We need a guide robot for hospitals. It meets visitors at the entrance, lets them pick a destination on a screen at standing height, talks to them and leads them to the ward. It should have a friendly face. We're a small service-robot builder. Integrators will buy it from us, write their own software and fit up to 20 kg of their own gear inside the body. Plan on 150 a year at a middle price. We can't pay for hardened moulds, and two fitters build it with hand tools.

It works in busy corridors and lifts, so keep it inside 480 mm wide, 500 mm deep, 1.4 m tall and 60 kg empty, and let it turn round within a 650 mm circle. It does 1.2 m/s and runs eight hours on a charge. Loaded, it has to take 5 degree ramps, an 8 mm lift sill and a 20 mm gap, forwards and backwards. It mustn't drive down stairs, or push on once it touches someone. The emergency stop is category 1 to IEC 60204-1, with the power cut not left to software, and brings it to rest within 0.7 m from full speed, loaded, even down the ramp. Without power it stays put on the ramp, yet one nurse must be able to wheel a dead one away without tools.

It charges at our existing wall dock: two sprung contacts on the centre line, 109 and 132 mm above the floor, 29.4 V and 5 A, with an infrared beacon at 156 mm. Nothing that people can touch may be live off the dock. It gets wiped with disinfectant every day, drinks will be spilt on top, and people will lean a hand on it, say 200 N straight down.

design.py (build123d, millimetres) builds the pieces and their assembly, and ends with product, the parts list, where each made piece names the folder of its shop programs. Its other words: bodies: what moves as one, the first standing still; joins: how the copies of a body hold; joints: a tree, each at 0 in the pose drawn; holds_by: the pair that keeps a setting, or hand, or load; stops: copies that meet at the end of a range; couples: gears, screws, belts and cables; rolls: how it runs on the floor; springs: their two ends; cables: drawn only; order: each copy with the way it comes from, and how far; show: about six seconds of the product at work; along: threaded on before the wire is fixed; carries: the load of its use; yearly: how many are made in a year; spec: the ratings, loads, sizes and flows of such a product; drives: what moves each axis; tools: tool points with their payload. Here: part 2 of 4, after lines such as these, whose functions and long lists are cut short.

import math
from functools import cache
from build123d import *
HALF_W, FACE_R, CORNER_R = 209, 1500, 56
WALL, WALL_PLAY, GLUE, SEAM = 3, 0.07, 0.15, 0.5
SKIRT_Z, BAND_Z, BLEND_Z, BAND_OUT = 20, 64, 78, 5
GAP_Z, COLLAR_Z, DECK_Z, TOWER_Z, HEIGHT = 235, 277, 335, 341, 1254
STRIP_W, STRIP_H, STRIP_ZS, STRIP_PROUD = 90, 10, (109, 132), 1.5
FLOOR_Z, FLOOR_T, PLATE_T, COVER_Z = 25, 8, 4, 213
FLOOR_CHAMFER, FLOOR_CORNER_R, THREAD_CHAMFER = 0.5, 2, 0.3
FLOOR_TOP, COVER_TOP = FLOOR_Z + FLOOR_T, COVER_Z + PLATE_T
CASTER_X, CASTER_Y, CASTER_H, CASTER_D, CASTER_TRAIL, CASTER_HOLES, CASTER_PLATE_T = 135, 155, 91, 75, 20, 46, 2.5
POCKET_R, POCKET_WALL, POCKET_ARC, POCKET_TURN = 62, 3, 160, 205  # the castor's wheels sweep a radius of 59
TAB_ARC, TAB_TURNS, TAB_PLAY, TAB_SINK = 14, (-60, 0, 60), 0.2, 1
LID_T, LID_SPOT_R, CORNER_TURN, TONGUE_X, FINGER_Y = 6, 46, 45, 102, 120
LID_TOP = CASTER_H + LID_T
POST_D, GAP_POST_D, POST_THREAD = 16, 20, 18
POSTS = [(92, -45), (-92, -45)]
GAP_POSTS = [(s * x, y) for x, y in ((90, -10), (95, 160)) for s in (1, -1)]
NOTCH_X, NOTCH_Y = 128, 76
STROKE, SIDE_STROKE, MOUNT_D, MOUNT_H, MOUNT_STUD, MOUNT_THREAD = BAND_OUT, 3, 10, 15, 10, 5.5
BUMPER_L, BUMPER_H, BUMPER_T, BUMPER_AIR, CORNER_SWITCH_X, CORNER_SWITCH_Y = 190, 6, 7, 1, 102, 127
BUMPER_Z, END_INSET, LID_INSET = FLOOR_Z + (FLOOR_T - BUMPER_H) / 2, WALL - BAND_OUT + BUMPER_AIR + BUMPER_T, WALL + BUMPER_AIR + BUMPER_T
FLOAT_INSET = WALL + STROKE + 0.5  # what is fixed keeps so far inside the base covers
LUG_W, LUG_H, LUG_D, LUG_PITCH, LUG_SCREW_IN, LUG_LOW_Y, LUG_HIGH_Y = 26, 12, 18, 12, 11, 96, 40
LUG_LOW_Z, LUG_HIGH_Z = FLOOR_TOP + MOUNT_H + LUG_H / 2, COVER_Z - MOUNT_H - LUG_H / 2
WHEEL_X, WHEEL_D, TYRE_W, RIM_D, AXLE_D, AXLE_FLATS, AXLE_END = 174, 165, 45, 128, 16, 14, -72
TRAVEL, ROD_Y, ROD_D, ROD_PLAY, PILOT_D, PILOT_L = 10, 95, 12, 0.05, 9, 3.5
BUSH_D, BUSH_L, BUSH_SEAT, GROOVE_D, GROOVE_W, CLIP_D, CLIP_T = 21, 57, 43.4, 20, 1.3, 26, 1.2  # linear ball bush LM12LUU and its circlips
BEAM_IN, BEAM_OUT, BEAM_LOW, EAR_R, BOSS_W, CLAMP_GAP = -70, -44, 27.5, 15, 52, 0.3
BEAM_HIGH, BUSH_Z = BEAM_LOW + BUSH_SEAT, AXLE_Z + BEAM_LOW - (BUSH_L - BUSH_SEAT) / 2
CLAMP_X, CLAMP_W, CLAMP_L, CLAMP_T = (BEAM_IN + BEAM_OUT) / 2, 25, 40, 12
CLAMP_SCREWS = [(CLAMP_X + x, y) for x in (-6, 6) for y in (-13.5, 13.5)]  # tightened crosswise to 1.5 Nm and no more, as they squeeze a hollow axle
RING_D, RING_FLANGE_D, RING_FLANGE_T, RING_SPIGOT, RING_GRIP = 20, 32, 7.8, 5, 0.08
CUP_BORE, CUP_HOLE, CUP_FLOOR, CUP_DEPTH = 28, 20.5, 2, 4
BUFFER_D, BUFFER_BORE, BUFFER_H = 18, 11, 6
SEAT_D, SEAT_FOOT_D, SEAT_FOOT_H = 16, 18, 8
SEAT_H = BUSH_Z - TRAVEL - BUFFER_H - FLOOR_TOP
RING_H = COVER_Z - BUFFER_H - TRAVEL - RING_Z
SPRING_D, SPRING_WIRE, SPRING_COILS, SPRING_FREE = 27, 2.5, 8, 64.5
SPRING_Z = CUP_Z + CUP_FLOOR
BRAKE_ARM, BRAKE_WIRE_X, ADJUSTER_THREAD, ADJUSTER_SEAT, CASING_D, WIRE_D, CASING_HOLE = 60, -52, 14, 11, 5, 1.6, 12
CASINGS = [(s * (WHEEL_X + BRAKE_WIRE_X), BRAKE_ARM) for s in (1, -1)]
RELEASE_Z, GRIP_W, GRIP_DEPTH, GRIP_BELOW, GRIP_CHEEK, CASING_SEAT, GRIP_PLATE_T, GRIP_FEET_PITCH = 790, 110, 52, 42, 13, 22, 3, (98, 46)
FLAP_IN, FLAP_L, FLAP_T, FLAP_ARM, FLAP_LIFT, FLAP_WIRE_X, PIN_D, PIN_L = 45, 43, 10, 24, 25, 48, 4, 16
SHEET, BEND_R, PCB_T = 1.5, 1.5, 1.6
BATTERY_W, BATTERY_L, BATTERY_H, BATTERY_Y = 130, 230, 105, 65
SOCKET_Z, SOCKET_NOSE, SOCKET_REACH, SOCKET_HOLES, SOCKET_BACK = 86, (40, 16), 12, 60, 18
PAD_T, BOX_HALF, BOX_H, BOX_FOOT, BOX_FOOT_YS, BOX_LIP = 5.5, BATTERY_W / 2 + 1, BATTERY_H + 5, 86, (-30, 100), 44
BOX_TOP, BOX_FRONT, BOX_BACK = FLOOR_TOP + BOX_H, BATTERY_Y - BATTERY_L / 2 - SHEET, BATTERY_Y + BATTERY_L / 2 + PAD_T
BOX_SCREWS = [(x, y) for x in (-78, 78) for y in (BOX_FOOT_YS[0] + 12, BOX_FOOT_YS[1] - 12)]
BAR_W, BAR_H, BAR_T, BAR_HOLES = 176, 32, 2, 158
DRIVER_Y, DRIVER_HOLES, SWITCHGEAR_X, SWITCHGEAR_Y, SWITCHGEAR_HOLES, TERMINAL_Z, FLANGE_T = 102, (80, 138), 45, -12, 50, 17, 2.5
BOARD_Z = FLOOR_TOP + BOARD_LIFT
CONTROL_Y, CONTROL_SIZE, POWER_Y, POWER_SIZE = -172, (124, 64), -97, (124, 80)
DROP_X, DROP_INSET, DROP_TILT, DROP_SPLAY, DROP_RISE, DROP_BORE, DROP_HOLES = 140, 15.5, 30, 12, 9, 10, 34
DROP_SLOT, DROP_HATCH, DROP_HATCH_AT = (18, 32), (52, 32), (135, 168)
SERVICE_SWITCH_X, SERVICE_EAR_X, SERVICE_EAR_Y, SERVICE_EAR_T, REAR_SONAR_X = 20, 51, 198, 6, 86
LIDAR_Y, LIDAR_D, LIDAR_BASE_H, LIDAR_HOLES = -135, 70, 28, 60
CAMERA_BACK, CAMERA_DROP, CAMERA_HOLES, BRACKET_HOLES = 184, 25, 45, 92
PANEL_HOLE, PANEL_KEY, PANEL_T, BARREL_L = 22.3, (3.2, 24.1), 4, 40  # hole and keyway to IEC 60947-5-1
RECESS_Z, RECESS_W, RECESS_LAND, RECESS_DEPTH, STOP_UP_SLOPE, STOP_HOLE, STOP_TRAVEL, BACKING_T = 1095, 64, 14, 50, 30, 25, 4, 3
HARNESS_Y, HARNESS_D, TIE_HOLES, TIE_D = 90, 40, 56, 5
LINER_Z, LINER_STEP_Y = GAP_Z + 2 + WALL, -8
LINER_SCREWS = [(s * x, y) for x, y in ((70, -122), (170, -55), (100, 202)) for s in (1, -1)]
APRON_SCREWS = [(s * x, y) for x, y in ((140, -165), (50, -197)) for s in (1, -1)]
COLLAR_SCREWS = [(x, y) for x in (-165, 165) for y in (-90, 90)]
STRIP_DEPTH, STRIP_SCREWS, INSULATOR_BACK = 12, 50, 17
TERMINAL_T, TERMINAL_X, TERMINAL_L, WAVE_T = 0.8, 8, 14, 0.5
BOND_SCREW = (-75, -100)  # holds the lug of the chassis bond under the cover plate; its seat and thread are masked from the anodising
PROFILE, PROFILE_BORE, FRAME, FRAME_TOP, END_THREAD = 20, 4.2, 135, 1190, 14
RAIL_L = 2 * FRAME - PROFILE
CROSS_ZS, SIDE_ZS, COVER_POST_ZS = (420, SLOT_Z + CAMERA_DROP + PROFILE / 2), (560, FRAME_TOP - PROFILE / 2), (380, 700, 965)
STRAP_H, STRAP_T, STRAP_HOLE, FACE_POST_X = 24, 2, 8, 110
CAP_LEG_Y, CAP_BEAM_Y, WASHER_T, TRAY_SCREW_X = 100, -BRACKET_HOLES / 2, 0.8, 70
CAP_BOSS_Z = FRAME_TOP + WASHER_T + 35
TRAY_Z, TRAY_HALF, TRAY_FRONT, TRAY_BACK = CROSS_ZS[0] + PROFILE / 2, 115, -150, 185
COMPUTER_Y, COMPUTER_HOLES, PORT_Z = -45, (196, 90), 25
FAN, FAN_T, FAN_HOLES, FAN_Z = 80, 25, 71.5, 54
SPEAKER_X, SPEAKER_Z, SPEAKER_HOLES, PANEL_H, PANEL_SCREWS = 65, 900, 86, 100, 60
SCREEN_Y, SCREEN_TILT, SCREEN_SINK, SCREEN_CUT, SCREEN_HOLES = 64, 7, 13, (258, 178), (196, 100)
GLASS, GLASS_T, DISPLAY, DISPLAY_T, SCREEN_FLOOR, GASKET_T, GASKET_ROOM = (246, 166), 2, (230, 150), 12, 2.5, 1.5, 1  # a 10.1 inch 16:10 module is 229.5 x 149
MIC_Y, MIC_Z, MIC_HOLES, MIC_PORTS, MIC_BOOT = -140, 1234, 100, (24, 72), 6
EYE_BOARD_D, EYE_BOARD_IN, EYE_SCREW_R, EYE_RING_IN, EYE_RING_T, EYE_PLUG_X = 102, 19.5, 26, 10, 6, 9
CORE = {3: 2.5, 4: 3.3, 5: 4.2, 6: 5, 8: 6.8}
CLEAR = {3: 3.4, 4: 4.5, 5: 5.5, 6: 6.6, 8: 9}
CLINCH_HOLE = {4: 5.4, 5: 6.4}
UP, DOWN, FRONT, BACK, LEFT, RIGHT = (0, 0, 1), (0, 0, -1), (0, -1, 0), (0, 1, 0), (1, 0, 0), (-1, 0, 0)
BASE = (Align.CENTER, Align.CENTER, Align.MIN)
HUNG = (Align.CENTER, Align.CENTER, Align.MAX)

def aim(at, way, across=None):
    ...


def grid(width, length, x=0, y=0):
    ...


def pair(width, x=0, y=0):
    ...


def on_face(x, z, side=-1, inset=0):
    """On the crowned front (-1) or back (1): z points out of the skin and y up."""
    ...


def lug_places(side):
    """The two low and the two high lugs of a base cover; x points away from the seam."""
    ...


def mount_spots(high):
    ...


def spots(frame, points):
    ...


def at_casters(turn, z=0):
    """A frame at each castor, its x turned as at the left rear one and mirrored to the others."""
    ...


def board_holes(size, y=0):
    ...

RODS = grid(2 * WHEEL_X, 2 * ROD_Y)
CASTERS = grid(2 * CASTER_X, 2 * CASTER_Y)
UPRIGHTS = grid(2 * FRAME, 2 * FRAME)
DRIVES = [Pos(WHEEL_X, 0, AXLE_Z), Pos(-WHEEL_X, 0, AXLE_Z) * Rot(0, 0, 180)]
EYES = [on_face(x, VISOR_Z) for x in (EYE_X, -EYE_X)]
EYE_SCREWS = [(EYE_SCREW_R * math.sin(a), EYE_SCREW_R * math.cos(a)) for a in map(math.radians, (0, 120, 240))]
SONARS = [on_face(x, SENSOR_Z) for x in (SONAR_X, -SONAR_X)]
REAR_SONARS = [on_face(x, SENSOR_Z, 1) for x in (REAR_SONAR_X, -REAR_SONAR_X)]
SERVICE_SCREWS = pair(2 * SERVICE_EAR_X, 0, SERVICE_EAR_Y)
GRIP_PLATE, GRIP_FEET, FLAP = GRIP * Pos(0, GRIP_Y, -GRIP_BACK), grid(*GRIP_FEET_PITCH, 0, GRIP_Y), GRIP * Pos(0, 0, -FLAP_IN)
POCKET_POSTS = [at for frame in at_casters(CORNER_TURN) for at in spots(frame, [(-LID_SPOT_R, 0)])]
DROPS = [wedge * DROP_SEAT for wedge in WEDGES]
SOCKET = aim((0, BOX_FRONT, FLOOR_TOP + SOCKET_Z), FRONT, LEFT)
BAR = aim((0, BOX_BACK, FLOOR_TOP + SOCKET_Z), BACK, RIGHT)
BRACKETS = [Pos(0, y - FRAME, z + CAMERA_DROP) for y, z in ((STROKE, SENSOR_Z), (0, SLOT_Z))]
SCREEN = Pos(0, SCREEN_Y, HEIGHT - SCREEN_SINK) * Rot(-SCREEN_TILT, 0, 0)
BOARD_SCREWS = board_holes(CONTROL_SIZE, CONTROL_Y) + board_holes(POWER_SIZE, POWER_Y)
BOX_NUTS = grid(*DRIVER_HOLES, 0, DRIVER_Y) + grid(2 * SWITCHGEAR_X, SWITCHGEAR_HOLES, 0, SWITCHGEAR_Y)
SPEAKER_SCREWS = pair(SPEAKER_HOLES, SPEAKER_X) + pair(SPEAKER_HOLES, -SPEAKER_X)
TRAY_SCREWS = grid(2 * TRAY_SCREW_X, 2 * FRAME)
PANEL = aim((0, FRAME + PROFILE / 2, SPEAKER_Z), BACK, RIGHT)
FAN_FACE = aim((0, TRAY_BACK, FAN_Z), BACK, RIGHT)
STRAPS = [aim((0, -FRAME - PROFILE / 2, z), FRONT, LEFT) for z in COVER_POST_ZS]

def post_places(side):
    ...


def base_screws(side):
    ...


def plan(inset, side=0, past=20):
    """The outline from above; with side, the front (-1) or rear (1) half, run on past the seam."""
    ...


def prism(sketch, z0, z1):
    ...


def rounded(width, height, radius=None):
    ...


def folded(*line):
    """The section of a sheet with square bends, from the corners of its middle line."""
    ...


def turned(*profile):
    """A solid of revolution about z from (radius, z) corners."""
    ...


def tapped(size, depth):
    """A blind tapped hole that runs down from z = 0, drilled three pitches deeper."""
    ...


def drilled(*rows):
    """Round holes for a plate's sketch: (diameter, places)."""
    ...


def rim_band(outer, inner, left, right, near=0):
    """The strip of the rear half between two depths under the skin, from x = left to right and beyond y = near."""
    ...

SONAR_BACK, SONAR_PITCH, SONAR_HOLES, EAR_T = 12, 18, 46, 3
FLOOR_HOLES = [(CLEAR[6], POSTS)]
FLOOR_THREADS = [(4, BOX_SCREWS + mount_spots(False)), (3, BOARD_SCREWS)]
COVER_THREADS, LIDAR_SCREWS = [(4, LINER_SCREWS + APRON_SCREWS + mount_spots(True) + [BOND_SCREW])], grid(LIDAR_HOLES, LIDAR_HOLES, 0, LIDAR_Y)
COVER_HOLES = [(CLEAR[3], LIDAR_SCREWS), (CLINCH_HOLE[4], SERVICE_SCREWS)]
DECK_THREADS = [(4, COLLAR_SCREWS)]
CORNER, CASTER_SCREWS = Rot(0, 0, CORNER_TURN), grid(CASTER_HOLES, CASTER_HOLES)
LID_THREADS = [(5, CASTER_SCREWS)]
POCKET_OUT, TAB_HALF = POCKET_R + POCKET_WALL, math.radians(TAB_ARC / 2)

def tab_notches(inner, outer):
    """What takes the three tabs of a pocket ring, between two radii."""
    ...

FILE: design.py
def floor_blank():
    with BuildSketch() as blank:
        add(plan(WALL - BAND_OUT + SIDE_STROKE))  # its flanks stop the skirt short of the wheels
        add([Rot(0, 0, turn) * rim_band(0, END_INSET, -CASTER_X, CASTER_X) for turn in (0, 180)], mode=Mode.SUBTRACT)
        with Locations(*pair(2 * (NOTCH_X + 50))):
            RectangleRounded(100, 2 * NOTCH_Y, 8, mode=Mode.SUBTRACT)
        with Locations(*pair(2 * (WHEEL_X + CLAMP_X + CLAMP_W / 2))):  # the key's way to the axle cap
            RectangleRounded(2 * CLAMP_W, CLAMP_L, 6, mode=Mode.SUBTRACT)
        with Locations(*CASTERS):
            Circle(POCKET_R, mode=Mode.SUBTRACT)
        with Locations(*grid(2 * TONGUE_X + 120, 2 * CASTER_Y + 120), *grid(2 * CASTER_X + 120, 2 * FINGER_Y + 120)):  # the wells are open to the corners
            Rectangle(120, 120, mode=Mode.SUBTRACT)
        tips = [v for v in blank.vertices() if abs(v.X) > WHEEL_X or abs(v.Y) > CASTER_Y]
        fillet(tips + [blank.vertices().sort_by_distance(at)[0] for at in grid(2 * NOTCH_X, CLAMP_L)], FLOOR_CORNER_R)
        add([frame * tab_notches(POCKET_R - 2, POCKET_OUT + TAB_PLAY) for frame in at_casters(POCKET_TURN)], mode=Mode.SUBTRACT)
    return blank.sketch


def make_floor_plate():
    """Its two ends meet the floor at 17 degrees of tilt, well before the robot would fall over."""
    with BuildPart() as plate:
        extrude(floor_blank(), amount=FLOOR_T, dir=UP)
        chamfer(plate.faces().filter_by(Axis.Z).edges(), FLOOR_CHAMFER)  # hands reach under the skirt, and powder thins on a square edge
        add(prism(drilled((PILOT_D, RODS), *FLOOR_HOLES), 0, FLOOR_T), mode=Mode.SUBTRACT)
        for size, places in FLOOR_THREADS:
            with Locations(*[aim((x, y, 0), DOWN) for x, y in places]):
                CounterSinkHole(size / 2, size / 2 + THREAD_CHAMFER, FLOOR_T, 90)
    return plate.part


POCKET_H = CASTER_H - FLOOR_TOP
TAB_ZS = TAB_SINK - FLOOR_T, POCKET_H + LID_T - TAB_SINK


@cache
def make_pocket_ring():
    """A rolled wall, open toward the corner; its tabs centre it in the floor plate, and the lid on it."""
    with BuildPart() as ring:
        for turn, arc, (low, high) in [(0, POCKET_ARC, (0, POCKET_H)), *((turn, TAB_ARC, TAB_ZS) for turn in TAB_TURNS)]:
            with BuildSketch(Plane.XZ.rotated((0, 0, turn - arc / 2))):
                Polygon((POCKET_R, low), (POCKET_OUT, low), (POCKET_OUT, high), (POCKET_R, high), align=None)
            revolve(axis=Axis.Z, revolution_arc=arc)
    return ring.part


def lid_blank():
    with BuildSketch() as blank:
        Circle(POCKET_OUT)
        add(Pos(-CASTER_X, -CASTER_Y) * plan(LID_INSET), mode=Mode.INTERSECT)
        add(Rot(0, 0, POCKET_TURN) * tab_notches(POCKET_R * math.cos(TAB_HALF) - TAB_PLAY, POCKET_OUT + 2), mode=Mode.SUBTRACT)
        add(drilled((2 * EAR_R + 4, [(WHEEL_X - CASTER_X, ROD_Y - CASTER_Y)]), (CLEAR[6], spots(CORNER, [(-LID_SPOT_R, 0)]))), mode=Mode.SUBTRACT)
    return blank.sketch


@cache
def make_pocket_lid():
    """Carries a castor, a post, and on its outer edge the bumper's corner switch."""
    with BuildPart() as lid:
        extrude(lid_blank(), amount=LID_T / 2, both=True)
        add(prism(drilled(*LID_THREADS), -LID_T, LID_T), mode=Mode.SUBTRACT)
    return lid.part


def cover_blank():
    with BuildSketch() as blank:
        add(plan(FLOAT_INSET))
        with Locations((0, -20)):
            RectangleRounded(120, 100, 15, mode=Mode.SUBTRACT)
        add(drilled((CLEAR[6], POSTS + POCKET_POSTS), (CLEAR[8], GAP_POSTS), (CLEAR[5], spots(BRACKETS[0], pair(BRACKET_HOLES))),
                    (HARNESS_D, [(0, HARNESS_Y)]), (CASING_HOLE, CASINGS)), mode=Mode.SUBTRACT)
    return blank.sketch


def make_cover_plate():
    with BuildPart() as plate:
        extrude(cover_blank(), amount=PLATE_T, dir=UP)
        add(prism(drilled((PILOT_D, RODS), *COVER_HOLES, *COVER_THREADS), 0, PLATE_T), mode=Mode.SUBTRACT)
    return plate.part


def deck_blank():
    with BuildSketch() as blank:
        add(plan(1.5))
        with Locations((0, -105)):
            RectangleRounded(170, 110, 15, mode=Mode.SUBTRACT)
        with Locations(*pair(180, 0, 65)):
            RectangleRounded(84, 90, 15, mode=Mode.SUBTRACT)
        with Locations(*grid(2 * DROP_HATCH_AT[0], 2 * DROP_HATCH_AT[1])):  # the way to the drop sensors
            RectangleRounded(*DROP_HATCH, 8, mode=Mode.SUBTRACT)
        add(drilled((CLEAR[8], GAP_POSTS), (CLEAR[5], UPRIGHTS), (HARNESS_D, [(0, HARNESS_Y)])), mode=Mode.SUBTRACT)
    return blank.sketch


def make_upper_deck():
    """Its black edge is the dark seam between collar and tower."""
    with BuildPart() as deck:
        extrude(deck_blank(), amount=TOWER_Z - DECK_Z, dir=UP)
        add(prism(drilled(*DECK_THREADS), 0, TOWER_Z - DECK_Z), mode=Mode.SUBTRACT)
    return deck.part


EDGE = 0.5
POST_L, POCKET_POST_L, GAP_POST_L, ROD_L = COVER_Z - FLOOR_TOP, COVER_Z - LID_TOP, DECK_Z - COVER_TOP, COVER_Z - FLOOR_TOP + 2 * PILOT_L


def pillar(diameter, length, size):
    with BuildPart() as post:
        Cylinder(diameter / 2, length, align=BASE)
        chamfer(post.edges().filter_by(GeomType.CIRCLE), EDGE)
        with Locations(aim((0, 0, 0), DOWN), (0, 0, length)):
            add(tapped(size, POST_THREAD), mode=Mode.SUBTRACT)
    return post.part


@cache
def make_chassis_post():
    return pillar(POST_D, POST_L, 6)


@cache
def make_pocket_post():
    return pillar(POST_D, POCKET_POST_L, 6)


@cache
def make_gap_post():
    return pillar(GAP_POST_D, GAP_POST_L, 8)


# Suspension

PILOT_FIT = PILOT_D - 0.08


@cache
def make_guide_rod():
    with BuildPart() as rod:
        Cylinder(PILOT_FIT / 2, ROD_L, align=BASE)
        chamfer(rod.edges().filter_by(GeomType.CIRCLE), EDGE)
        add(turned((0, PILOT_L), (ROD_D / 2 - EDGE, PILOT_L), (ROD_D / 2, PILOT_L + EDGE), (ROD_D / 2, ROD_L - PILOT_L - EDGE),
                   (ROD_D / 2 - EDGE, ROD_L - PILOT_L), (0, ROD_L - PILOT_L)))  # 12 g6 shafting, as sold for ball bushes
        with Locations(aim((0, 0, 0), DOWN), (0, 0, ROD_L)):
            add(tapped(6, POST_THREAD), mode=Mode.SUBTRACT)
    return rod.part


def sleeve(bore, *steps):
    """A bored piece with broken edges; steps are (diameter, top) from z = 0 up, each smaller than the last."""
    corners, low = [(bore / 2 + EDGE, 0), (steps[0][0] / 2, 0)], 0
    for diameter, top in steps:
        corners += [(diameter / 2, low)] * bool(low) + [(diameter / 2, top - EDGE), (diameter / 2 - EDGE, top)]
        low = top
    return turned(*corners, (bore / 2 + EDGE, low), (bore / 2, low - EDGE), (bore / 2, EDGE))


SEAT_STEPS, SEAT_BORE = ((SEAT_FOOT_D, SEAT_FOOT_H), (SEAT_D, SEAT_H)), ROD_D + 0.1
RING_STEPS, RING_BORE, RING_SOCKET = ((RING_FLANGE_D, RING_FLANGE_T), (RING_D, RING_H)), 12.5, (BUSH_D - RING_GRIP, RING_SPIGOT)


@cache
def make_rod_seat():
    with BuildPart() as seat:
        add(sleeve(SEAT_BORE, *SEAT_STEPS))
    return seat.part


@cache
def make_guide_bush():
    with BuildPart() as bush:
        Cylinder(BUSH_D / 2, BUSH_L, align=BASE)
        chamfer(bush.edges().filter_by(GeomType.CIRCLE), EDGE)
        with BuildSketch(Plane.XZ):
            with Locations(*[(GROOVE_D / 2 + 1, BUSH_L / 2 + s * (BUSH_SEAT + GROOVE_W) / 2) for s in (1, -1)]):
                Rectangle(2, GROOVE_W)
        revolve(axis=Axis.Z, mode=Mode.SUBTRACT)
        Hole((ROD_D + ROD_PLAY) / 2)
    return bush.part


@cache
def make_circlip():
    with BuildPart() as clip:
        with BuildSketch():
            Circle(CLIP_D / 2)
            Circle(GROOVE_D / 2, mode=Mode.SUBTRACT)
            with Locations((CLIP_D / 2, 0)):
                Rectangle(CLIP_D / 2, 3, mode=Mode.SUBTRACT)
        extrude(amount=CLIP_T)
    return clip.part


@cache
def make_spring_ring():
    with BuildPart() as ring:
        add(sleeve(RING_BORE, *RING_STEPS))
        Cylinder(RING_SOCKET[0] / 2, RING_SOCKET[1], align=BASE, mode=Mode.SUBTRACT)
    return ring.part


@cache
def make_spring_cup():
    """As fitted, the spring stands inside it; turned over, on top of it."""
    with BuildPart() as cup:
        Cylinder(RING_FLANGE_D / 2, CUP_FLOOR + CUP_DEPTH, align=BASE)
        with Locations((0, 0, CUP_FLOOR + CUP_DEPTH)):
            CounterBoreHole(CUP_HOLE / 2, CUP_BORE / 2, CUP_DEPTH)
    return cup.part


@cache
def make_buffer():
    with BuildPart() as buffer:
        Cylinder(BUFFER_D / 2, BUFFER_H, align=BASE)
        Hole(BUFFER_BORE / 2)
    return buffer.part


@cache
def make_spring():
    with BuildPart() as spring:
        Cylinder(SPRING_D / 2, COVER_Z - SPRING_Z, align=BASE)
        Hole(SPRING_D / 2 - SPRING_WIRE)
    return spring.part


def bridge_outline():
    with BuildSketch() as outline:
        with Locations((BEAM_IN / 2, 0)):
            Rectangle(-BEAM_IN, 2 * (ROD_Y + EAR_R))
        with Locations((0, 0)):
            Rectangle(-2 * BEAM_OUT, 2 * (ROD_Y - EAR_R), mode=Mode.SUBTRACT)
        fillet(outline.vertices().group_by(Axis.X)[0], 30)
        fillet([v for v in outline.vertices() if abs(v.X - BEAM_OUT) < 0.01], 8.5)
        with Locations((0, ROD_Y), (0, -ROD_Y)):
            Circle(EAR_R)
    return outline.sketch


BOSS_Z, CLAMP_THREAD, AXLE_SLOT = CLAMP_GAP - AXLE_FLATS / 2, 13, AXLE_D + 0.1
ADJUSTER_HOLES = [(BRAKE_WIRE_X, y, BEAM_HIGH) for y in (BRAKE_ARM, -BRAKE_ARM)]


@cache
def make_wheel_carrier():
    """A bridge round the inner side of the wheel; the origin is the wheel's centre and +x points outward."""
    with BuildPart() as carrier:
        add(prism(bridge_outline(), BEAM_LOW, BEAM_HIGH))
        with Locations((CLAMP_X, 0, BOSS_Z)):
            Box(BEAM_OUT - BEAM_IN, BOSS_W, BEAM_LOW - BOSS_Z, align=BASE)
            Box(BEAM_OUT - BEAM_IN, AXLE_SLOT, AXLE_FLATS - CLAMP_GAP, align=BASE, mode=Mode.SUBTRACT)  # takes the hub motor's 16 mm axle, 14 across flats
        with Locations(*[aim((x, y, BOSS_Z), DOWN) for x, y in CLAMP_SCREWS]):
            add(tapped(5, CLAMP_THREAD), mode=Mode.SUBTRACT)
        bore = turned((0, BEAM_LOW), (BUSH_D / 2, BEAM_LOW), (BUSH_D / 2, BEAM_HIGH - EDGE), (BUSH_D / 2 + EDGE, BEAM_HIGH), (0, BEAM_HIGH))
        with Locations((0, ROD_Y), (0, -ROD_Y)):
            add(bore, mode=Mode.SUBTRACT)
            with Locations((0, 0, BEAM_LOW)):
                Cone(BUSH_D / 2 + EDGE, BUSH_D / 2, EDGE, align=BASE, mode=Mode.SUBTRACT)
        with Locations(*ADJUSTER_HOLES):  # the rear one takes the brake cable's adjuster, on either side of the robot
            add(tapped(6, ADJUSTER_THREAD), mode=Mode.SUBTRACT)
            Cylinder(CORE[6] / 2, BUSH_SEAT, align=HUNG, mode=Mode.SUBTRACT)
    return carrier.part


@cache
def make_axle_cap():
    with BuildPart() as cap:
        with BuildSketch():
            with Locations((CLAMP_X, 0)):
                Rectangle(CLAMP_W, CLAMP_L)
            add(drilled((CLEAR[5], CLAMP_SCREWS)), mode=Mode.SUBTRACT)
        extrude(amount=CLAMP_T)
    return cap.part

# Sheet metal and frame

def make_battery_box():
    """A tunnel over the floor plate, open to the back: the pack slides in onto the socket in its front lip."""
    mid, leg, bend = BOX_H - SHEET / 2, BOX_HALF + SHEET / 2, BEND_R + SHEET
    front, back, local = BOX_FRONT + SHEET / 2, BOX_BACK - SHEET / 2, Pos(0, 0, -FLOOR_TOP)
    with BuildPart() as box:
        extrude(Plane.XZ.offset(-BOX_FRONT - bend) * folded((-leg, bend), (-leg, mid), (leg, mid), (leg, bend)), amount=BOX_BACK - BOX_FRONT - 2 * bend, dir=BACK)
        extrude(Plane.YZ * folded((front, BOX_H - BOX_LIP), (front, mid), (front + 10, mid)), amount=BOX_HALF - 8, both=True)
        for s in (1, -1):
            extrude(Plane.XZ.offset(-BOX_FOOT_YS[0]) * folded((s * BOX_FOOT, SHEET / 2), (s * leg, SHEET / 2), (s * leg, 10)), amount=BOX_FOOT_YS[1] - BOX_FOOT_YS[0], dir=BACK)
            extrude(Plane.XY.offset(SOCKET_Z) * folded((s * leg, back - 10), (s * leg, back), (s * BAR_W / 2, back)), amount=BAR_H / 2, both=True)
        add(prism(drilled((CLEAR[4], BOX_SCREWS), (CLINCH_HOLE[4], BOX_NUTS)), 0, BOX_H), mode=Mode.SUBTRACT)
        add(local * SOCKET * prism(rounded(SOCKET_NOSE[0] + 2, SOCKET_NOSE[1] + 2, 2) + drilled((CLINCH_HOLE[4], pair(SOCKET_HOLES))), -SHEET, 0), mode=Mode.SUBTRACT)
        add(local * BAR * prism(drilled((CLINCH_HOLE[4], pair(BAR_HOLES))), -SHEET, 0), mode=Mode.SUBTRACT)
    return box.part


def make_battery_bar():
    """Shuts the box, and presses the pack home through the pad."""
    with BuildPart() as bar:
        extrude(rounded(BAR_W, BAR_H, 4), amount=BAR_T)
        add(prism(drilled((CLEAR[4], pair(BAR_HOLES))), 0, BAR_T), mode=Mode.SUBTRACT)
    return bar.part


PAD_FREE = 8


def make_battery_pad():
    with BuildPart() as pad:
        extrude(rounded(BATTERY_W - 14, BAR_H - 6, 5), amount=PAD_FREE)
    return pad.part


@cache
def make_cover_strap():
    """Takes two face posts inboard of the uprights, where a driver reaches their screws from the back; its wide holes let them float."""
    with BuildPart() as strap:
        extrude(rounded(2 * FRAME + PROFILE, STRAP_H, 4), amount=STRAP_T)
        add(prism(drilled((CLEAR[4], pair(2 * FRAME)), (STRAP_HOLE, pair(2 * FACE_POST_X))), 0, STRAP_T), mode=Mode.SUBTRACT)
    return strap.part


CAMERA_FACE = aim((0, FRAME - CAMERA_BACK, -CAMERA_DROP), FRONT, LEFT)


@cache
def make_camera_bracket():
    y = FRAME - CAMERA_BACK + SHEET / 2
    with BuildPart() as bracket:
        extrude(Plane.YZ * folded((12, -SHEET / 2), (y, -SHEET / 2), (y, -CAMERA_DROP - 14)), amount=BRACKET_HOLES / 2 + 10, both=True)
        add(prism(drilled((CLINCH_HOLE[5], pair(BRACKET_HOLES)), (8, pair(LIDAR_HOLES, 0, FRAME - STROKE + LIDAR_Y - LIDAR_HOLES / 2))), -SHEET, 0), mode=Mode.SUBTRACT)
        add(CAMERA_FACE * prism(drilled((CLEAR[3], pair(CAMERA_HOLES)), (14, [(0, 0)])), -SHEET, 0), mode=Mode.SUBTRACT)
    return bracket.part


def make_electronics_tray():
    side, back, run = TRAY_HALF - SHEET / 2, TRAY_BACK - SHEET / 2, TRAY_BACK - SHEET - BEND_R - TRAY_FRONT
    with BuildPart() as tray:
        extrude(Plane.XZ.offset(-TRAY_FRONT) * folded((-side, 16), (-side, SHEET / 2), (side, SHEET / 2), (side, 16)), amount=run, dir=BACK)
        extrude(Plane.YZ * folded((0, SHEET / 2), (back, SHEET / 2), (back, FAN_Z + FAN / 2 + 6)), amount=FAN / 2 + 8, both=True)
        add(prism(drilled((CLEAR[4], TRAY_SCREWS), (CLINCH_HOLE[4], grid(*COMPUTER_HOLES, 0, COMPUTER_Y)), (HARNESS_D, [(0, HARNESS_Y)]),
                          (TIE_D, pair(TIE_HOLES, 0, HARNESS_Y))), 0, SHEET), mode=Mode.SUBTRACT)
        add(FAN_FACE * prism(drilled((FAN - 4, [(0, 0)]), (CLINCH_HOLE[4], grid(FAN_HOLES, FAN_HOLES))), -SHEET, 0), mode=Mode.SUBTRACT)  # 80 mm fan
    return tray.part


GUIDE_Y = -PANEL_H / 2 - BEND_R  # the upper face of the flange that guides the harness
GUIDE = aim((0, GUIDE_Y, HARNESS_Y - FRAME - PROFILE / 2), BACK, LEFT)


def make_speaker_panel():
    with BuildPart() as panel:
        extrude(rounded(2 * FRAME + PROFILE, PANEL_H, 5), amount=SHEET)
        extrude(Plane.YZ * folded((0, SHEET / 2), (GUIDE_Y - SHEET / 2, SHEET / 2), (GUIDE_Y - SHEET / 2, GUIDE.position.Z - 30)), amount=35, both=True)
        add(prism(drilled((CLEAR[4], grid(2 * FRAME, PANEL_SCREWS)), (CLINCH_HOLE[4], SPEAKER_SCREWS)), 0, SHEET), mode=Mode.SUBTRACT)
        add(GUIDE * prism(drilled((HARNESS_D, [(0, 0)]), (TIE_D, pair(TIE_HOLES))), -SHEET, 0), mode=Mode.SUBTRACT)
    return panel.part


# 20 x 20 section with 6 mm slots
SLOT_SIDE = [(9, 10), (3.1, 10), (3.1, 8.2), (5.5, 8.2), (5.5, 6.5), (2.9, 3.9), (-2.9, 3.9), (-5.5, 6.5), (-5.5, 8.2), (-3.1, 8.2), (-3.1, 10), (-9, 10)]
SECTION = [p for a, b in ((1, 0), (0, 1), (-1, 0), (0, -1)) for p in ((a * x - b * y, b * x + a * y) for x, y in SLOT_SIDE)]
UPRIGHT_HOLES = [(z - TOWER_Z, LEFT) for z in CROSS_ZS] + [(z - TOWER_Z, BACK) for z in SIDE_ZS + COVER_POST_ZS]
RAIL_HOLES = [(RAIL_L / 2 + s * x, BACK) for x in (BRACKET_HOLES / 2, CAP_LEG_Y) for s in (1, -1)]


def slotted_bar(length, holes, ends):
    with BuildPart() as bar:
        with BuildSketch():
            Polygon(*SECTION, align=None)
            Circle(PROFILE_BORE / 2, mode=Mode.SUBTRACT)
        extrude(amount=length)
        with Locations(*[aim((0, 0, z), way) for z, way in holes]):
            Cylinder(CLEAR[5] / 2, PROFILE, mode=Mode.SUBTRACT)
        with Locations(*ends):
            Hole(5 / 2, END_THREAD)
    return bar.part


@cache
def make_upright():
    return slotted_bar(FRAME_TOP - TOWER_Z, UPRIGHT_HOLES, [aim((0, 0, 0), DOWN)])


@cache
def make_cross_member():
    return slotted_bar(RAIL_L, RAIL_HOLES, [aim((0, 0, 0), DOWN), Pos(0, 0, RAIL_L)])


# Circuit boards

def bare_board(size):
    with BuildPart() as board:
        extrude(rounded(*size, 3), amount=PCB_T)
        add(prism(drilled((3.2, board_holes(size))), 0, PCB_T), mode=Mode.SUBTRACT)
    return board.part


def make_control_board():
    return bare_board(CONTROL_SIZE)


def make_power_board():
    return bare_board(POWER_SIZE)


@cache
def make_eye_board():
    with BuildPart() as board:
        Cylinder(EYE_BOARD_D / 2, PCB_T, align=BASE)
        add(prism(drilled((3.2, EYE_SCREWS)), 0, PCB_T), mode=Mode.SUBTRACT)
    return board.part


# The bought hub motor, along z with +z outward

BEARING_Z, STACK, TEETH, MAGNETS = 15, 22, 27, 30
BRAKE_D, BRAKE_Z, BRAKE_GAP, RAMP_D, RAMP_Z, RAMP_T, RAMP_PLAY = 92, -29, 0.2, 82, -34.5, 2, 0.05


@cache
def make_hub_axle():
    with BuildPart() as axle:
        add(turned((0, 25), (8.5, 25), (8.5, -25), (10, -25), (10, BEAM_OUT), (AXLE_D / 2, BEAM_OUT), (AXLE_D / 2, AXLE_END + EDGE), (AXLE_D / 2 - EDGE, AXLE_END),
                   (5.5, AXLE_END), (5.5, -12), (0, -12)))
        with Locations(*[(0, s * (AXLE_FLATS / 2 + 2), AXLE_END) for s in (1, -1)]):
            Box(AXLE_D, 4, BEAM_OUT - AXLE_END, align=BASE, mode=Mode.SUBTRACT)
    return axle.part


def stator_teeth():
    with BuildSketch() as teeth:
        with PolarLocations(44, TEETH):
            Rectangle(18, 5)
        with PolarLocations(53, TEETH):
            Rectangle(2.4, 10)
    return teeth.sketch


@cache
def make_hub_stator():
    with BuildPart() as stator:
        add(turned((8.5, -BEARING_Z), (11, -BEARING_Z), (11, -2), (30, -2), (30, -STACK / 2), (37, -STACK / 2), (37, STACK / 2), (30, STACK / 2), (30, 2), (11, 2), (11, BEARING_Z), (8.5, BEARING_Z)))
        add(prism(stator_teeth(), -STACK / 2, STACK / 2))
    return stator.part


@cache
def make_hub_winding():
    with BuildPart() as winding:
        add(turned((38, -14), (40, -16), (49, -16), (51, -14), (51, 14), (49, 16), (40, 16), (38, 14)))
        add(prism(stator_teeth(), -STACK / 2, STACK / 2), mode=Mode.SUBTRACT)
    return winding.part


@cache
def make_hub_encoder():
    with BuildPart() as board:
        add(turned((23, -STACK / 2), (23, -STACK / 2 - PCB_T), (36, -STACK / 2 - PCB_T), (36, -STACK / 2)))
        with Locations((0, 0, -STACK / 2 - PCB_T)):
            with PolarLocations(30, 4, angular_range=100):
                Box(4, 5, 1.5, align=HUNG)
    return board.part


@cache
def make_hub_rotor():
    with BuildPart() as rotor:
        add(turned((58, -19), (RIM_D / 2, -19), (RIM_D / 2, 19), (58, 19)))
        with PolarLocations(57, MAGNETS):
            Box(4, 10, STACK)
    return rotor.part


@cache
def make_hub_cover():
    with BuildPart() as cover:
        add(turned((14, 25), (17.5, 25), (17.5, BEARING_Z), (21.5, BEARING_Z), (21.5, 23), (50, 22), (56, 19), (RIM_D / 2, 19), (RIM_D / 2, 23), (52, 26), (14, 26)))
    return cover.part


@cache
def make_brake_disc():
    with BuildPart() as disc:
        add(turned((22, -26), (22, BRAKE_Z), (BRAKE_D / 2 - 2, BRAKE_Z), (BRAKE_D / 2 - 2, -26)))
    return disc.part


@cache
def make_brake_magnet():  # keyed to the axle; its springs press the armature on the disc unless the coil draws it back, as drawn
    r, face, back = BRAKE_D / 2, BRAKE_Z - BRAKE_GAP, BEAM_OUT + EDGE
    low, high, neck = RAMP_Z - RAMP_PLAY, RAMP_Z + RAMP_T + RAMP_PLAY, RAMP_D / 2 - RAMP_PLAY
    with BuildPart() as magnet:
        add(turned((10, face), (10, back), (r - 1, back), (r, back + 1), (r, low), (neck, low), (neck, high), (r, high), (r, face)))
    return magnet.part


@cache
def make_brake_lever():
    with BuildPart() as lever:
        with BuildSketch(Plane.XY.offset(RAMP_Z)):
            Circle(BRAKE_D / 2)
            Rectangle(BRAKE_ARM + 6, 14, align=(Align.MIN, Align.CENTER))
            Circle(RAMP_D / 2, mode=Mode.SUBTRACT)
        extrude(amount=RAMP_T)
        with Locations((BRAKE_ARM, 0, RAMP_Z)):
            Box(12, 4, RAMP_Z - BRAKE_WIRE_X + 5, align=HUNG)
        with Locations(aim((BRAKE_ARM, 0, BRAKE_WIRE_X), BACK)):
            Cylinder(WIRE_D / 2 + 0.4, 4, mode=Mode.SUBTRACT)
    return lever.part


@cache
def make_bearing_ring(bore, outside):
    with BuildPart() as ring:
        Cylinder(outside / 2, 10, align=BASE)
        Hole(bore / 2)
    return ring.part


@cache
def make_tyre():
    with BuildPart() as tyre:
        Cylinder(WHEEL_D / 2, TYRE_W)
        fillet(tyre.edges().filter_by(GeomType.CIRCLE), 10)
        Hole(RIM_D / 2)
    return tyre.part


# Other bought units

CROWN_Z, RACE_Z = CASTER_D + 1, CASTER_H - 7


@cache
def make_caster_plate():
    under = CASTER_H - CASTER_PLATE_T
    with BuildPart() as plate:
        add(prism(rounded(CASTER_HOLES + 12, CASTER_HOLES + 12, 6), under, CASTER_H))
        add(turned((0, CROWN_Z + 2), (5, CROWN_Z + 2), (5, RACE_Z), (20, RACE_Z), (22, under), (0, under)))
        add(prism(drilled((CLEAR[5], CASTER_SCREWS)), under, CASTER_H), mode=Mode.SUBTRACT)
    return plate.part


@cache
def make_caster_fork():
    axle = CASTER_D / 2
    with BuildPart() as fork:
        with BuildSketch(Plane.YZ):
            Polygon((-14, CROWN_Z + 1), (-6, axle + 18), (CASTER_TRAIL - 8, axle - 6), (CASTER_TRAIL + 9, axle), (19, CROWN_Z + 1), align=None)
            with Locations((CASTER_TRAIL, axle)):
                Circle(10)
                Circle(4.05, mode=Mode.SUBTRACT)
        extrude(amount=4, both=True)
        add(turned((0, CROWN_Z), (21, CROWN_Z), (21, RACE_Z - 0.05), (5.05, RACE_Z - 0.05), (5.05, CROWN_Z + 1.9), (0, CROWN_Z + 1.9)))
    return fork.part


@cache
def make_caster_wheel():
    with BuildPart() as wheel:
        with Locations((0, 0, 10.5), (0, 0, -10.5)):
            Cylinder(CASTER_D / 2, 12)
        fillet(wheel.edges().filter_by(GeomType.CIRCLE), 4)
        Cylinder(4, 34)
    return wheel.part


def make_battery():
    mouth = aim((0, -BATTERY_L / 2, SOCKET_Z), BACK, LEFT)
    with BuildPart() as battery:
        extrude(rounded(BATTERY_W, BATTERY_L, 6), amount=BATTERY_H)
        add(mouth * prism(rounded(SOCKET_HOLES + 20, 24, 3), 0, 6), mode=Mode.SUBTRACT)
        add(mouth * prism(rounded(SOCKET_NOSE[0] + 1, SOCKET_NOSE[1] + 1, 2), 0, SOCKET_REACH), mode=Mode.SUBTRACT)
        with BuildSketch(Plane.XY.offset(BATTERY_H / 3)):  # handle, with 22 mm for the fingers
            with Locations((0, BATTERY_L / 2)):
                RectangleRounded(106, 56, 14)
                RectangleRounded(94, 44, 8, mode=Mode.SUBTRACT)
        extrude(amount=16)
    return battery.part


def make_battery_socket():
    with BuildPart() as socket:
        extrude(rounded(*SOCKET_NOSE, 2), amount=-SHEET - SOCKET_REACH)
        chamfer(socket.faces().sort_by(Axis.Z)[0].edges(), 1.5)
        add(flanged_box((SOCKET_HOLES + 12, 24), pair(SOCKET_HOLES), (46, 20, SOCKET_BACK)))
    return socket.part


@cache
def make_bumper_switch():  # a hollow rubber edge: the skirt closes it against the floor plate after 2.5 mm, and squeezes it for the rest of the stroke
    with BuildPart() as switch:
        extrude(rim_band(END_INSET - BUMPER_T, END_INSET, -BUMPER_L / 2, BUMPER_L / 2), amount=BUMPER_H, dir=UP)
    return switch.part


@cache
def make_corner_switch():  # the same edge round a pocket lid; it also feels a push on the flank
    with BuildPart() as switch:
        extrude(Pos(-CASTER_X, -CASTER_Y) * rim_band(LID_INSET - BUMPER_T, LID_INSET, CORNER_SWITCH_X, HALF_W, CORNER_SWITCH_Y), amount=BUMPER_H / 2, both=True)
    return switch.part


@cache
def make_rubber_mount():
    with BuildPart() as mount:
        Cylinder(MOUNT_D / 2, MOUNT_H, align=BASE)
        Cylinder(4 / 2, MOUNT_STUD, align=HUNG)
        with Locations((0, 0, MOUNT_H)):
            Hole(4 / 2, MOUNT_THREAD)
    return mount.part


@cache
def make_cable_adjuster():
    socket, top = CASING_D / 2 + 0.1, ADJUSTER_SEAT + 9
    with BuildPart() as adjuster:
        with BuildSketch():
            RegularPolygon(5, 6, major_radius=False)
        extrude(amount=3.2)
        add(turned((0, -10), (3, -10), (3, 8), (4.5, 8), (4.5, top), (socket, top), (socket, ADJUSTER_SEAT), (0, ADJUSTER_SEAT)))
        Hole(WIRE_D / 2 + 0.4)
    return adjuster.part


@cache
def make_ring_lug():
    with BuildPart() as lug:
        extrude(Pos(TERMINAL_X / 2 - 1, 0) * rounded(TERMINAL_X + 6, 8), amount=TERMINAL_T)
        with Locations((TERMINAL_X, 0)):
            Cylinder(2.5, TERMINAL_L, align=BASE)
        Hole(4.3 / 2)
    return lug.part


def flanged_box(flange, holes, body):
    with BuildPart() as unit:
        extrude(rounded(*flange, 4), amount=FLANGE_T)
        extrude(rounded(*body[:2], 3), amount=body[2])
        add(prism(drilled((CLEAR[4], holes)), 0, FLANGE_T), mode=Mode.SUBTRACT)
    return unit.part


def make_motor_driver():
    with BuildPart() as driver:
        add(flanged_box((97, 150), grid(*DRIVER_HOLES), (85, 124, 31)))
        with Locations((0, 0, TERMINAL_Z)):
            Box(97, 70, 12)  # motor and encoder terminals
            Box(44, 136, 12)  # supply and bus terminals
    return driver.part


def switchgear(height):
    with BuildPart() as unit:
        add(flanged_box((30, SWITCHGEAR_HOLES + 12), [(0, s * SWITCHGEAR_HOLES / 2) for s in (1, -1)], (36, 36, height)))
        with Locations((11, 18, TERMINAL_Z + 4), (-11, 18, TERMINAL_Z + 4)):
            Box(9, 12, 18)
    return unit.part


def make_contactor():
    with BuildPart() as contactor:
        add(switchgear(42))
        with Locations((-18, 0, TERMINAL_Z)):
            Box(12, 10, 10)
    return contactor.part


def make_fuse_holder():
    return switchgear(32)


@cache
def make_drop_sensor():
    with BuildPart() as sensor:
        add(prism(rounded(DROP_HOLES + 8, 14, 3), 0, 2))
        add(prism(rounded(22, 14, 2), 0, 12))
        Cylinder(4.5, 3, align=HUNG)
        add(prism(drilled((CLEAR[3], pair(DROP_HOLES))), 0, 2), mode=Mode.SUBTRACT)
    return sensor.part


@cache
def make_sonar():
    with BuildPart() as sonar:
        add(prism(rounded(SONAR_HOLES + 10, 20, 3), -SONAR_BACK - EAR_T, -SONAR_BACK))
        add(prism(rounded(34, 20, 3), -SONAR_BACK - 12, -SONAR_BACK))
        add(prism(drilled((12, pair(SONAR_PITCH))), -SONAR_BACK, -0.5))
        add(prism(drilled((3.2, pair(SONAR_HOLES))), -SONAR_BACK - EAR_T, 0), mode=Mode.SUBTRACT)
    return sonar.part


def make_dock_receiver():
    with BuildPart() as receiver:
        add(turned((0, 0), (2.5, 0), (3.3, -0.8), (3.3, -INSULATOR_BACK), (6, -INSULATOR_BACK), (6, -INSULATOR_BACK - 7), (0, -INSULATOR_BACK - 7)))
    return receiver.part


@cache
def make_depth_camera():
    with BuildPart() as camera:
        extrude(rounded(90, 25), amount=25)
        Cylinder(5, 10, align=HUNG)  # USB plug
        add(prism(drilled((3, pair(CAMERA_HOLES))), 0, 6), mode=Mode.SUBTRACT)
        add(prism(drilled((9, pair(50)), (6, pair(18))), 24.5, 25), mode=Mode.SUBTRACT)
    return camera.part


def make_lidar_base():
    with BuildPart() as base:
        add(prism(rounded(LIDAR_HOLES + 10, LIDAR_HOLES + 10, 5), 0, PLATE_T))
        Cylinder(LIDAR_D / 2, LIDAR_BASE_H, align=BASE)
        with Locations((0, LIDAR_D / 2, 8)):
            Box(12, 12, 8)
        add(prism(drilled((3, grid(LIDAR_HOLES, LIDAR_HOLES))), 0, PLATE_T), mode=Mode.SUBTRACT)
        add(prism(drilled((20.1, [(0, 0)])), 14, LIDAR_BASE_H), mode=Mode.SUBTRACT)
    return base.part


def make_lidar_head():
    with BuildPart() as head:
        add(turned((0, 14.05), (10, 14.05), (10, LIDAR_BASE_H + 0.5), (33, LIDAR_BASE_H + 0.5), (32, 49), (29, 52), (0, 52)))
        with Locations(*[aim((x, -26, 40), FRONT) for x in (-9, 9)]):
            Cylinder(5, 10, align=BASE, mode=Mode.SUBTRACT)
    return head.part


def make_computer():
    with BuildPart() as computer:
        add(flanged_box((COMPUTER_HOLES[0] + 14, 110), grid(*COMPUTER_HOLES), (180, 130, 42)))
        with Locations((0, 0, 42)):
            with GridLocations(10, 0, 17, 1):
                Box(2.5, 124, 10, align=BASE)
        with Locations((0, 65, PORT_Z)):
            Box(170, 8, 14)
    return computer.part


def make_fan():
    with BuildPart() as fan:
        extrude(rounded(FAN, FAN, 4), amount=FAN_T)
        add(prism(drilled((FAN - 4, [(0, 0)]), (CLEAR[4], grid(FAN_HOLES, FAN_HOLES))), 0, FAN_T), mode=Mode.SUBTRACT)
        Cylinder(16, FAN_T - 2, align=BASE)
        with PolarLocations(27, 4):
            Box(24, 3, 2, align=BASE)
        with Locations((0, 0, FAN_T / 2)):
            with PolarLocations(25, 7):
                Box(22, 18, 1, rotation=(40, 0, 0))
    return fan.part


@cache
def make_speaker():
    with BuildPart() as speaker:
        add(flanged_box((SPEAKER_HOLES + 12, 30), pair(SPEAKER_HOLES), (70, 70, 40)))
        add(turned((0, 36), (8, 34), (28, 39), (30, 40), (0, 40)), mode=Mode.SUBTRACT)
    return speaker.part


def make_touch_screen():
    with BuildPart() as screen:
        add(prism(rounded(*GLASS, 4), -GLASS_T, 0))
        add(prism(rounded(*DISPLAY, 2), -DISPLAY_T, -GLASS_T))
        add(prism(rounded(40, 30, 2), -DISPLAY_T - 6, -DISPLAY_T))
        add(prism(drilled((3, grid(*SCREEN_HOLES))), -DISPLAY_T, 7 - DISPLAY_T), mode=Mode.SUBTRACT)
    return screen.part


def make_microphone_array():
    with BuildPart() as array:
        add(prism(rounded(MIC_HOLES + 12, 18, 3), -PCB_T, 0))
        add(prism(drilled((6, [at for pitch in MIC_PORTS for at in pair(pitch)])), 0, MIC_BOOT))
        add(prism(rounded(14, 8, 1), -PCB_T - 5, -PCB_T))
        add(prism(drilled((3.2, pair(MIC_HOLES))), -PCB_T, 0), mode=Mode.SUBTRACT)
    return array.part


@cache
def make_antenna():
    with BuildPart() as antenna:
        add(prism(rounded(20, 80, 2), -1.5, 0))
        Cylinder(3, 4, align=HUNG)
    return antenna.part


def panel_barrel(flange, panel=PANEL_T):
    """The body of a switch for a 22 mm panel hole, with its key; z = 0 is the panel's face."""
    with BuildPart() as barrel:
        add(turned((0, -BARREL_L), (10, -BARREL_L), (10, -14), (11, -14), (11, 0), (flange / 2, 0), (flange / 2, 2), (13, 2), (13, 8), (0, 8)))
        Box(PANEL_KEY[0] - 0.4, PANEL_KEY[1] - PANEL_HOLE / 2 - 0.8, panel - 0.5, align=(Align.CENTER, Align.MIN, Align.MAX))
    return barrel.part


def make_stop_switch():
    with BuildPart() as switch:
        add(panel_barrel(44, WALL + BACKING_T))
        add(prism(drilled((12.1, [(0, 0)])), -10, 8), mode=Mode.SUBTRACT)
    return switch.part


def make_stop_button():
    with BuildPart() as button:
        add(turned((0, -4), (6, -4), (6, 8 + STOP_TRAVEL), (19, 8 + STOP_TRAVEL), (19, 19), (14, 23), (0, 25)))
    return button.part


def make_main_switch():
    with BuildPart() as switch:
        add(panel_barrel(32))
        add(prism(rounded(22, 6), 8, 16).rotate(Axis.Z, 90))
        with Locations((0, 5, -BARREL_L), (0, -5, -BARREL_L)):  # blade terminals
            Box(4.8, 0.8, 7, align=HUNG)
    return switch.part


def make_charger_socket():
    with BuildPart() as socket:
        add(panel_barrel(30))
        add(prism(drilled((16, [(0, 0)])), -8, 8), mode=Mode.SUBTRACT)
        add(prism(drilled((2.4, pair(8) + [(0, -3.5)])), -8, 2))
    return socket.part


# Standard parts

HEADS = {"ISO7380": {3: (5.7, 1.65), 4: (7.6, 2.2), 5: (9.5, 2.75), 6: (10.5, 3.3)}, "ISO7380-2": {4: (9.4, 2.2), 5: (11.8, 2.75), 6: (13.6, 3.3)},
         "ISO4762": {5: (8.5, 5), 8: (13, 8)}, "TAPPING": {2.9: (5.5, 2.4), 4.2: (8, 3.1)}}


@cache
def make_screw(standard, size, length):
    head, height = HEADS[standard][size]
    r, tip = size / 2, 0.8 * size if standard == "TAPPING" else 0.1 * size
    top = [(head / 2, height - 0.4), (head / 2 - 0.4, height)] if standard == "ISO4762" else [(head / 2, 0.25 * height), (0.38 * head, 0.7 * height), (0.22 * head, height)]
    with BuildPart() as screw:
        add(turned((0, -length), (max(r - tip, 0.3), -length), (r, tip - length), (r, 0), (head / 2, 0), *top, (0, height)))
        with BuildSketch(Plane.XY.offset(height)):
            RegularPolygon(0.3 * size, 6)
        extrude(amount=-0.6 * height, mode=Mode.SUBTRACT)
    return screw.part


@cache
def make_insert(size, length):
    with BuildPart() as insert:
        Cylinder(size / 2 + 0.5, length, align=HUNG)
        Hole(size / 2)
    return insert.part


@cache
def make_clinch_nut(size):
    with BuildPart() as nut:
        Cylinder({4: 7.9, 5: 8.7}[size] / 2, 2, align=BASE)
        Cylinder(CLINCH_HOLE[size] / 2, 0.9, align=HUNG)
        Hole(size / 2)
    return nut.part


@cache
def make_washer(thickness):
    with BuildPart() as washer:
        Cylinder(9 / 2, thickness, align=BASE)
        Hole(4.3 / 2)
    return washer.part


STUD_L, STANDOFF_THREAD = {3: 4, 4: 6}, 7


@cache
def make_standoff(size, length):
    with BuildPart() as standoff:
        with BuildSketch():
            RegularPolygon({3: 5.5, 4: 7}[size] / 2, 6, major_radius=False)
        extrude(amount=length)
        Cylinder(size / 2, STUD_L[size], align=HUNG)
        with Locations((0, 0, length)):
            Hole(size / 2, STANDOFF_THREAD)
    return standoff.part


@cache
def make_slot_nut():
    with BuildPart() as nut:
        with BuildSketch(Plane.XZ):
            Polygon((2.9, -0.6), (-2.9, -0.6), (-2.9, -1.8), (-5, -1.8), (-5, -3.3), (-3.2, -5.1), (3.2, -5.1), (5, -3.3), (5, -1.8), (2.9, -1.8), align=None)
        extrude(amount=5, both=True)
        Hole(2)
    return nut.part


@cache
def make_panel_nut():
    with BuildPart() as nut:
        with BuildSketch():
            RegularPolygon(13.5, 8, major_radius=False)
            Circle(11, mode=Mode.SUBTRACT)
        extrude(amount=-5)
    return nut.part


@cache
def make_cable_bush(hole=HARNESS_D):
    r = hole / 2
    with BuildPart() as bush:
        add(turned((r - 2.5, -8), (r - 0.6, -8), (r, -7), (r, 0), (r + 2.5, 0), (r + 2.5, 2), (r - 1.5, 2), (r - 2.5, 1)))
    return bush.part


@cache
def make_flap_pin():
    with BuildPart() as pin:
        Cylinder(PIN_D / 2, PIN_L, align=BASE)
        chamfer(pin.edges().filter_by(GeomType.CIRCLE), 0.4)
    return pin.part


# Where the small parts go. Each row: piece, places (z points to the side that it comes from).
# Screws into metal in the base and the frame are set with thread locker, which is no join here

def flat(points, z, way=UP):
    return [aim((x, y, z), way) for x, y in points]


def on(frames, points, z, way=UP):
    return [frame * place for frame in frames for place in flat(points, z, way)]


TRAY, BOX = Pos(0, 0, TRAY_Z), Pos(0, 0, FLOOR_TOP)
RAIL_ENDS = [aim((x + math.copysign(PROFILE / 2, x), y, z), (x, 0, 0)) for z in CROSS_ZS for x, y in UPRIGHTS] + \
            [aim((x, y + math.copysign(PROFILE / 2, y), z), (0, y, 0)) for z in SIDE_ZS for x, y in UPRIGHTS]
CAP_LEGS = [at for y in (CAP_LEG_Y, CAP_BEAM_Y, -CAP_LEG_Y) for at in pair(2 * FRAME, 0, y)]
STRIPS = [on_face(0, z, inset=STRIP_DEPTH - STRIP_PROUD) for z in STRIP_ZS]
EYE_BOARDS = [eye * Pos(0, 0, -EYE_BOARD_IN - PCB_T) for eye in EYES]
TERMINAL_SEATS = [strip * aim((0, 0, 0), DOWN, LEFT) for strip in STRIPS]
BOND_SEAT = aim((*BOND_SCREW, COVER_Z), DOWN, LEFT)
SMALL = {
    "casters": ("Screw M5x8", on([Pos(x, y) for x, y in CASTERS], CASTER_SCREWS, CASTER_H - CASTER_PLATE_T, DOWN)),
    "post feet": ("Screw M6x20", flat(POSTS, FLOOR_Z, DOWN)),
    "pocket post feet": ("Screw M6x16", flat(POCKET_POSTS, CASTER_H, DOWN)),
    "post heads": ("Screw M6x16", flat(POSTS + POCKET_POSTS, COVER_TOP)),
    "rod feet": ("Flange screw M6x20", flat(RODS, FLOOR_Z, DOWN)),
    "rod heads": ("Flange screw M6x16", flat(RODS, COVER_TOP)),
    "left clamp": ("Cap screw M5x20", on(DRIVES[:1], CLAMP_SCREWS, -AXLE_FLATS / 2 - CLAMP_T, DOWN)),
    "right clamp": ("Cap screw M5x20", on(DRIVES[1:], CLAMP_SCREWS, -AXLE_FLATS / 2 - CLAMP_T, DOWN)),
    "drop sensors": ("Tapping screw 2.9x9.5", on(DROPS, pair(DROP_HOLES), 2)),
    "board standoffs": ("Standoff M3x10", flat(BOARD_SCREWS, FLOOR_TOP)),
    "boards": ("Screw M3x6", flat(BOARD_SCREWS, BOARD_Z + PCB_T)),
    "box nuts": ("Clinch nut M4", flat(BOX_NUTS, BOX_TOP - SHEET, DOWN) + on([SOCKET], pair(SOCKET_HOLES), -SHEET, DOWN) + on([BAR], pair(BAR_HOLES), -SHEET, DOWN)),
    "battery socket": ("Screw M4x6", on([SOCKET], pair(SOCKET_HOLES), FLANGE_T)),
    "switchgear": ("Screw M4x6", flat(BOX_NUTS, BOX_TOP + FLANGE_T)),
    "box": ("Screw M4x6", flat(BOX_SCREWS, FLOOR_TOP + SHEET)),
    "battery bar": ("Screw M4x6", on([BAR], pair(BAR_HOLES), BAR_T)),
    "gap post feet": ("Cap screw M8x16", flat(GAP_POSTS, COVER_Z, DOWN)),
    "gap post heads": ("Cap screw M8x16", flat(GAP_POSTS, TOWER_Z)),
    "base bracket nuts": ("Clinch nut M5", on(BRACKETS[:1], pair(BRACKET_HOLES), -SHEET, DOWN)),
    "tower bracket nuts": ("Clinch nut M5", on(BRACKETS[1:], pair(BRACKET_HOLES), -SHEET, DOWN)),
    "base camera": ("Screw M3x6", on([BRACKETS[0] * CAMERA_FACE], pair(CAMERA_HOLES), -SHEET, DOWN)),
    "tower camera": ("Screw M3x6", on([BRACKETS[1] * CAMERA_FACE], pair(CAMERA_HOLES), -SHEET, DOWN)),
    "base bracket": ("Screw M5x8", on(BRACKETS[:1], pair(BRACKET_HOLES), PLATE_T)),
    "tower bracket": ("Flange screw M5x25", on(BRACKETS[1:], pair(BRACKET_HOLES), PROFILE)),
    "lidar": ("Screw M3x8", flat(LIDAR_SCREWS, COVER_Z, DOWN)),
    "liner standoffs": ("Standoff M4x20", flat(LINER_SCREWS + APRON_SCREWS, COVER_TOP)),
    "liner": ("Black screw M4x8", flat(LINER_SCREWS + APRON_SCREWS, LINER_Z)),
    "low mounts": ("Rubber mount", flat(mount_spots(False), FLOOR_TOP)),
    "high mounts": ("Rubber mount", flat(mount_spots(True), COVER_Z, DOWN)),

    "low lugs": ("Screw M4x16", flat(mount_spots(False), LUG_LOW_Z + LUG_H / 2)),
    "high lugs": ("Screw M4x16", flat(mount_spots(True), LUG_HIGH_Z - LUG_H / 2, DOWN)),
    "lug inserts": ("Insert M4", lug_places(-1) + lug_places(1)),
    "front base cover": ("Flange screw M4x10", base_screws(-1)),
    "rear base cover": ("Flange screw M4x10", base_screws(1)),
    "service nuts": ("Clinch nut M4", flat(SERVICE_SCREWS, COVER_TOP)),
    "service panel": ("Screw M4x12", flat(SERVICE_SCREWS, COVER_Z - SERVICE_EAR_T, DOWN)),
    "sonars": ("Tapping screw 2.9x9.5", on(SONARS, pair(SONAR_HOLES), -SONAR_BACK - EAR_T, DOWN)),
    "rear sonars": ("Tapping screw 2.9x9.5", on(REAR_SONARS, pair(SONAR_HOLES), -SONAR_BACK - EAR_T, DOWN)),
    "terminal lugs": ("Ring lug", TERMINAL_SEATS),
    "terminal washers": ("Wave washer M4", on(TERMINAL_SEATS, [(0, 0)], TERMINAL_T)),
    "terminals": ("Screw M4x6", on(TERMINAL_SEATS, [(0, 0)], TERMINAL_T + WAVE_T)),
    "strips": ("Screw M4x12", on([on_face(0, z) for z in STRIP_ZS], pair(STRIP_SCREWS), -INSULATOR_BACK, DOWN)),
    "upright feet": ("Screw M5x16", flat(UPRIGHTS, DECK_Z, DOWN)),
    "cross members": ("Flange screw M5x30", RAIL_ENDS),
    "collar standoffs": ("Standoff M4x55", flat(COLLAR_SCREWS, DECK_Z, DOWN)),
    "collar": ("Black screw M4x8", flat(COLLAR_SCREWS, COLLAR_Z - WALL_PLAY, DOWN)),
    "tray slot nuts": ("Slot nut", [aim((x, y, TRAY_Z), UP, BACK) for x, y in TRAY_SCREWS]),
    "panel slot nuts": ("Slot nut", [PANEL * Pos(x, y) for x, y in grid(2 * FRAME, PANEL_SCREWS)]),
    "strap slot nuts": ("Slot nut", [strap * Pos(x, y) for strap in STRAPS for x, y in pair(2 * FRAME)]),
    "grip slot nuts": ("Slot nut", on([GRIP_PLATE], pair(2 * FRAME), 0)),
    "grip plate": ("Black screw M4x8", on([GRIP_PLATE], pair(2 * FRAME), GRIP_PLATE_T)),
    "grip": ("Tapping screw 4.2x13", on([GRIP_PLATE], grid(*GRIP_FEET_PITCH), 0, DOWN)),
    "straps": ("Screw M4x12", on(STRAPS, pair(2 * FRAME), STRAP_T)),
    "tray": ("Screw M4x6", flat(TRAY_SCREWS, TRAY_Z + SHEET)),
    "tray nuts": ("Clinch nut M4", flat(grid(*COMPUTER_HOLES, 0, COMPUTER_Y), TRAY_Z, DOWN) + on([TRAY * FAN_FACE], grid(FAN_HOLES, FAN_HOLES), -SHEET, DOWN)),
    "computer": ("Screw M4x6", flat(grid(*COMPUTER_HOLES, 0, COMPUTER_Y), TRAY_Z + SHEET + FLANGE_T)),
    "fan": ("Screw M4x30", on([TRAY * FAN_FACE], grid(FAN_HOLES, FAN_HOLES), FAN_T)),
    "panel nuts": ("Clinch nut M4", on([PANEL], SPEAKER_SCREWS, 0, DOWN)),
    "speakers": ("Screw M4x6", on([PANEL], SPEAKER_SCREWS, SHEET + FLANGE_T)),
    "panel": ("Screw M4x6", on([PANEL], grid(2 * FRAME, PANEL_SCREWS), SHEET)),
    "cap inserts": ("Insert M4", flat(CAP_LEGS, CAP_BOSS_Z, DOWN)),
    "cap standoffs": ("Standoff M4x35", flat(CAP_LEGS, CAP_BOSS_Z, DOWN)),
    "cap washers": ("Washer M4", flat(CAP_LEGS, FRAME_TOP)),
    "cap": ("Flange screw M4x25", flat(CAP_LEGS, FRAME_TOP - PROFILE, DOWN)),
    "screen": ("Screw M3x8", on([SCREEN], grid(*SCREEN_HOLES), -DISPLAY_T - SCREEN_FLOOR, DOWN)),
    "microphones": ("Tapping screw 2.9x9.5", flat(pair(MIC_HOLES, 0, MIC_Y), MIC_Z - PCB_T, DOWN)),
    "eyes": ("Tapping screw 2.9x9.5", on(EYE_BOARDS, EYE_SCREWS, 0, DOWN)),
    "front post inserts": ("Insert M5", on(post_places(-1), [(0, 0)], 0, DOWN)),
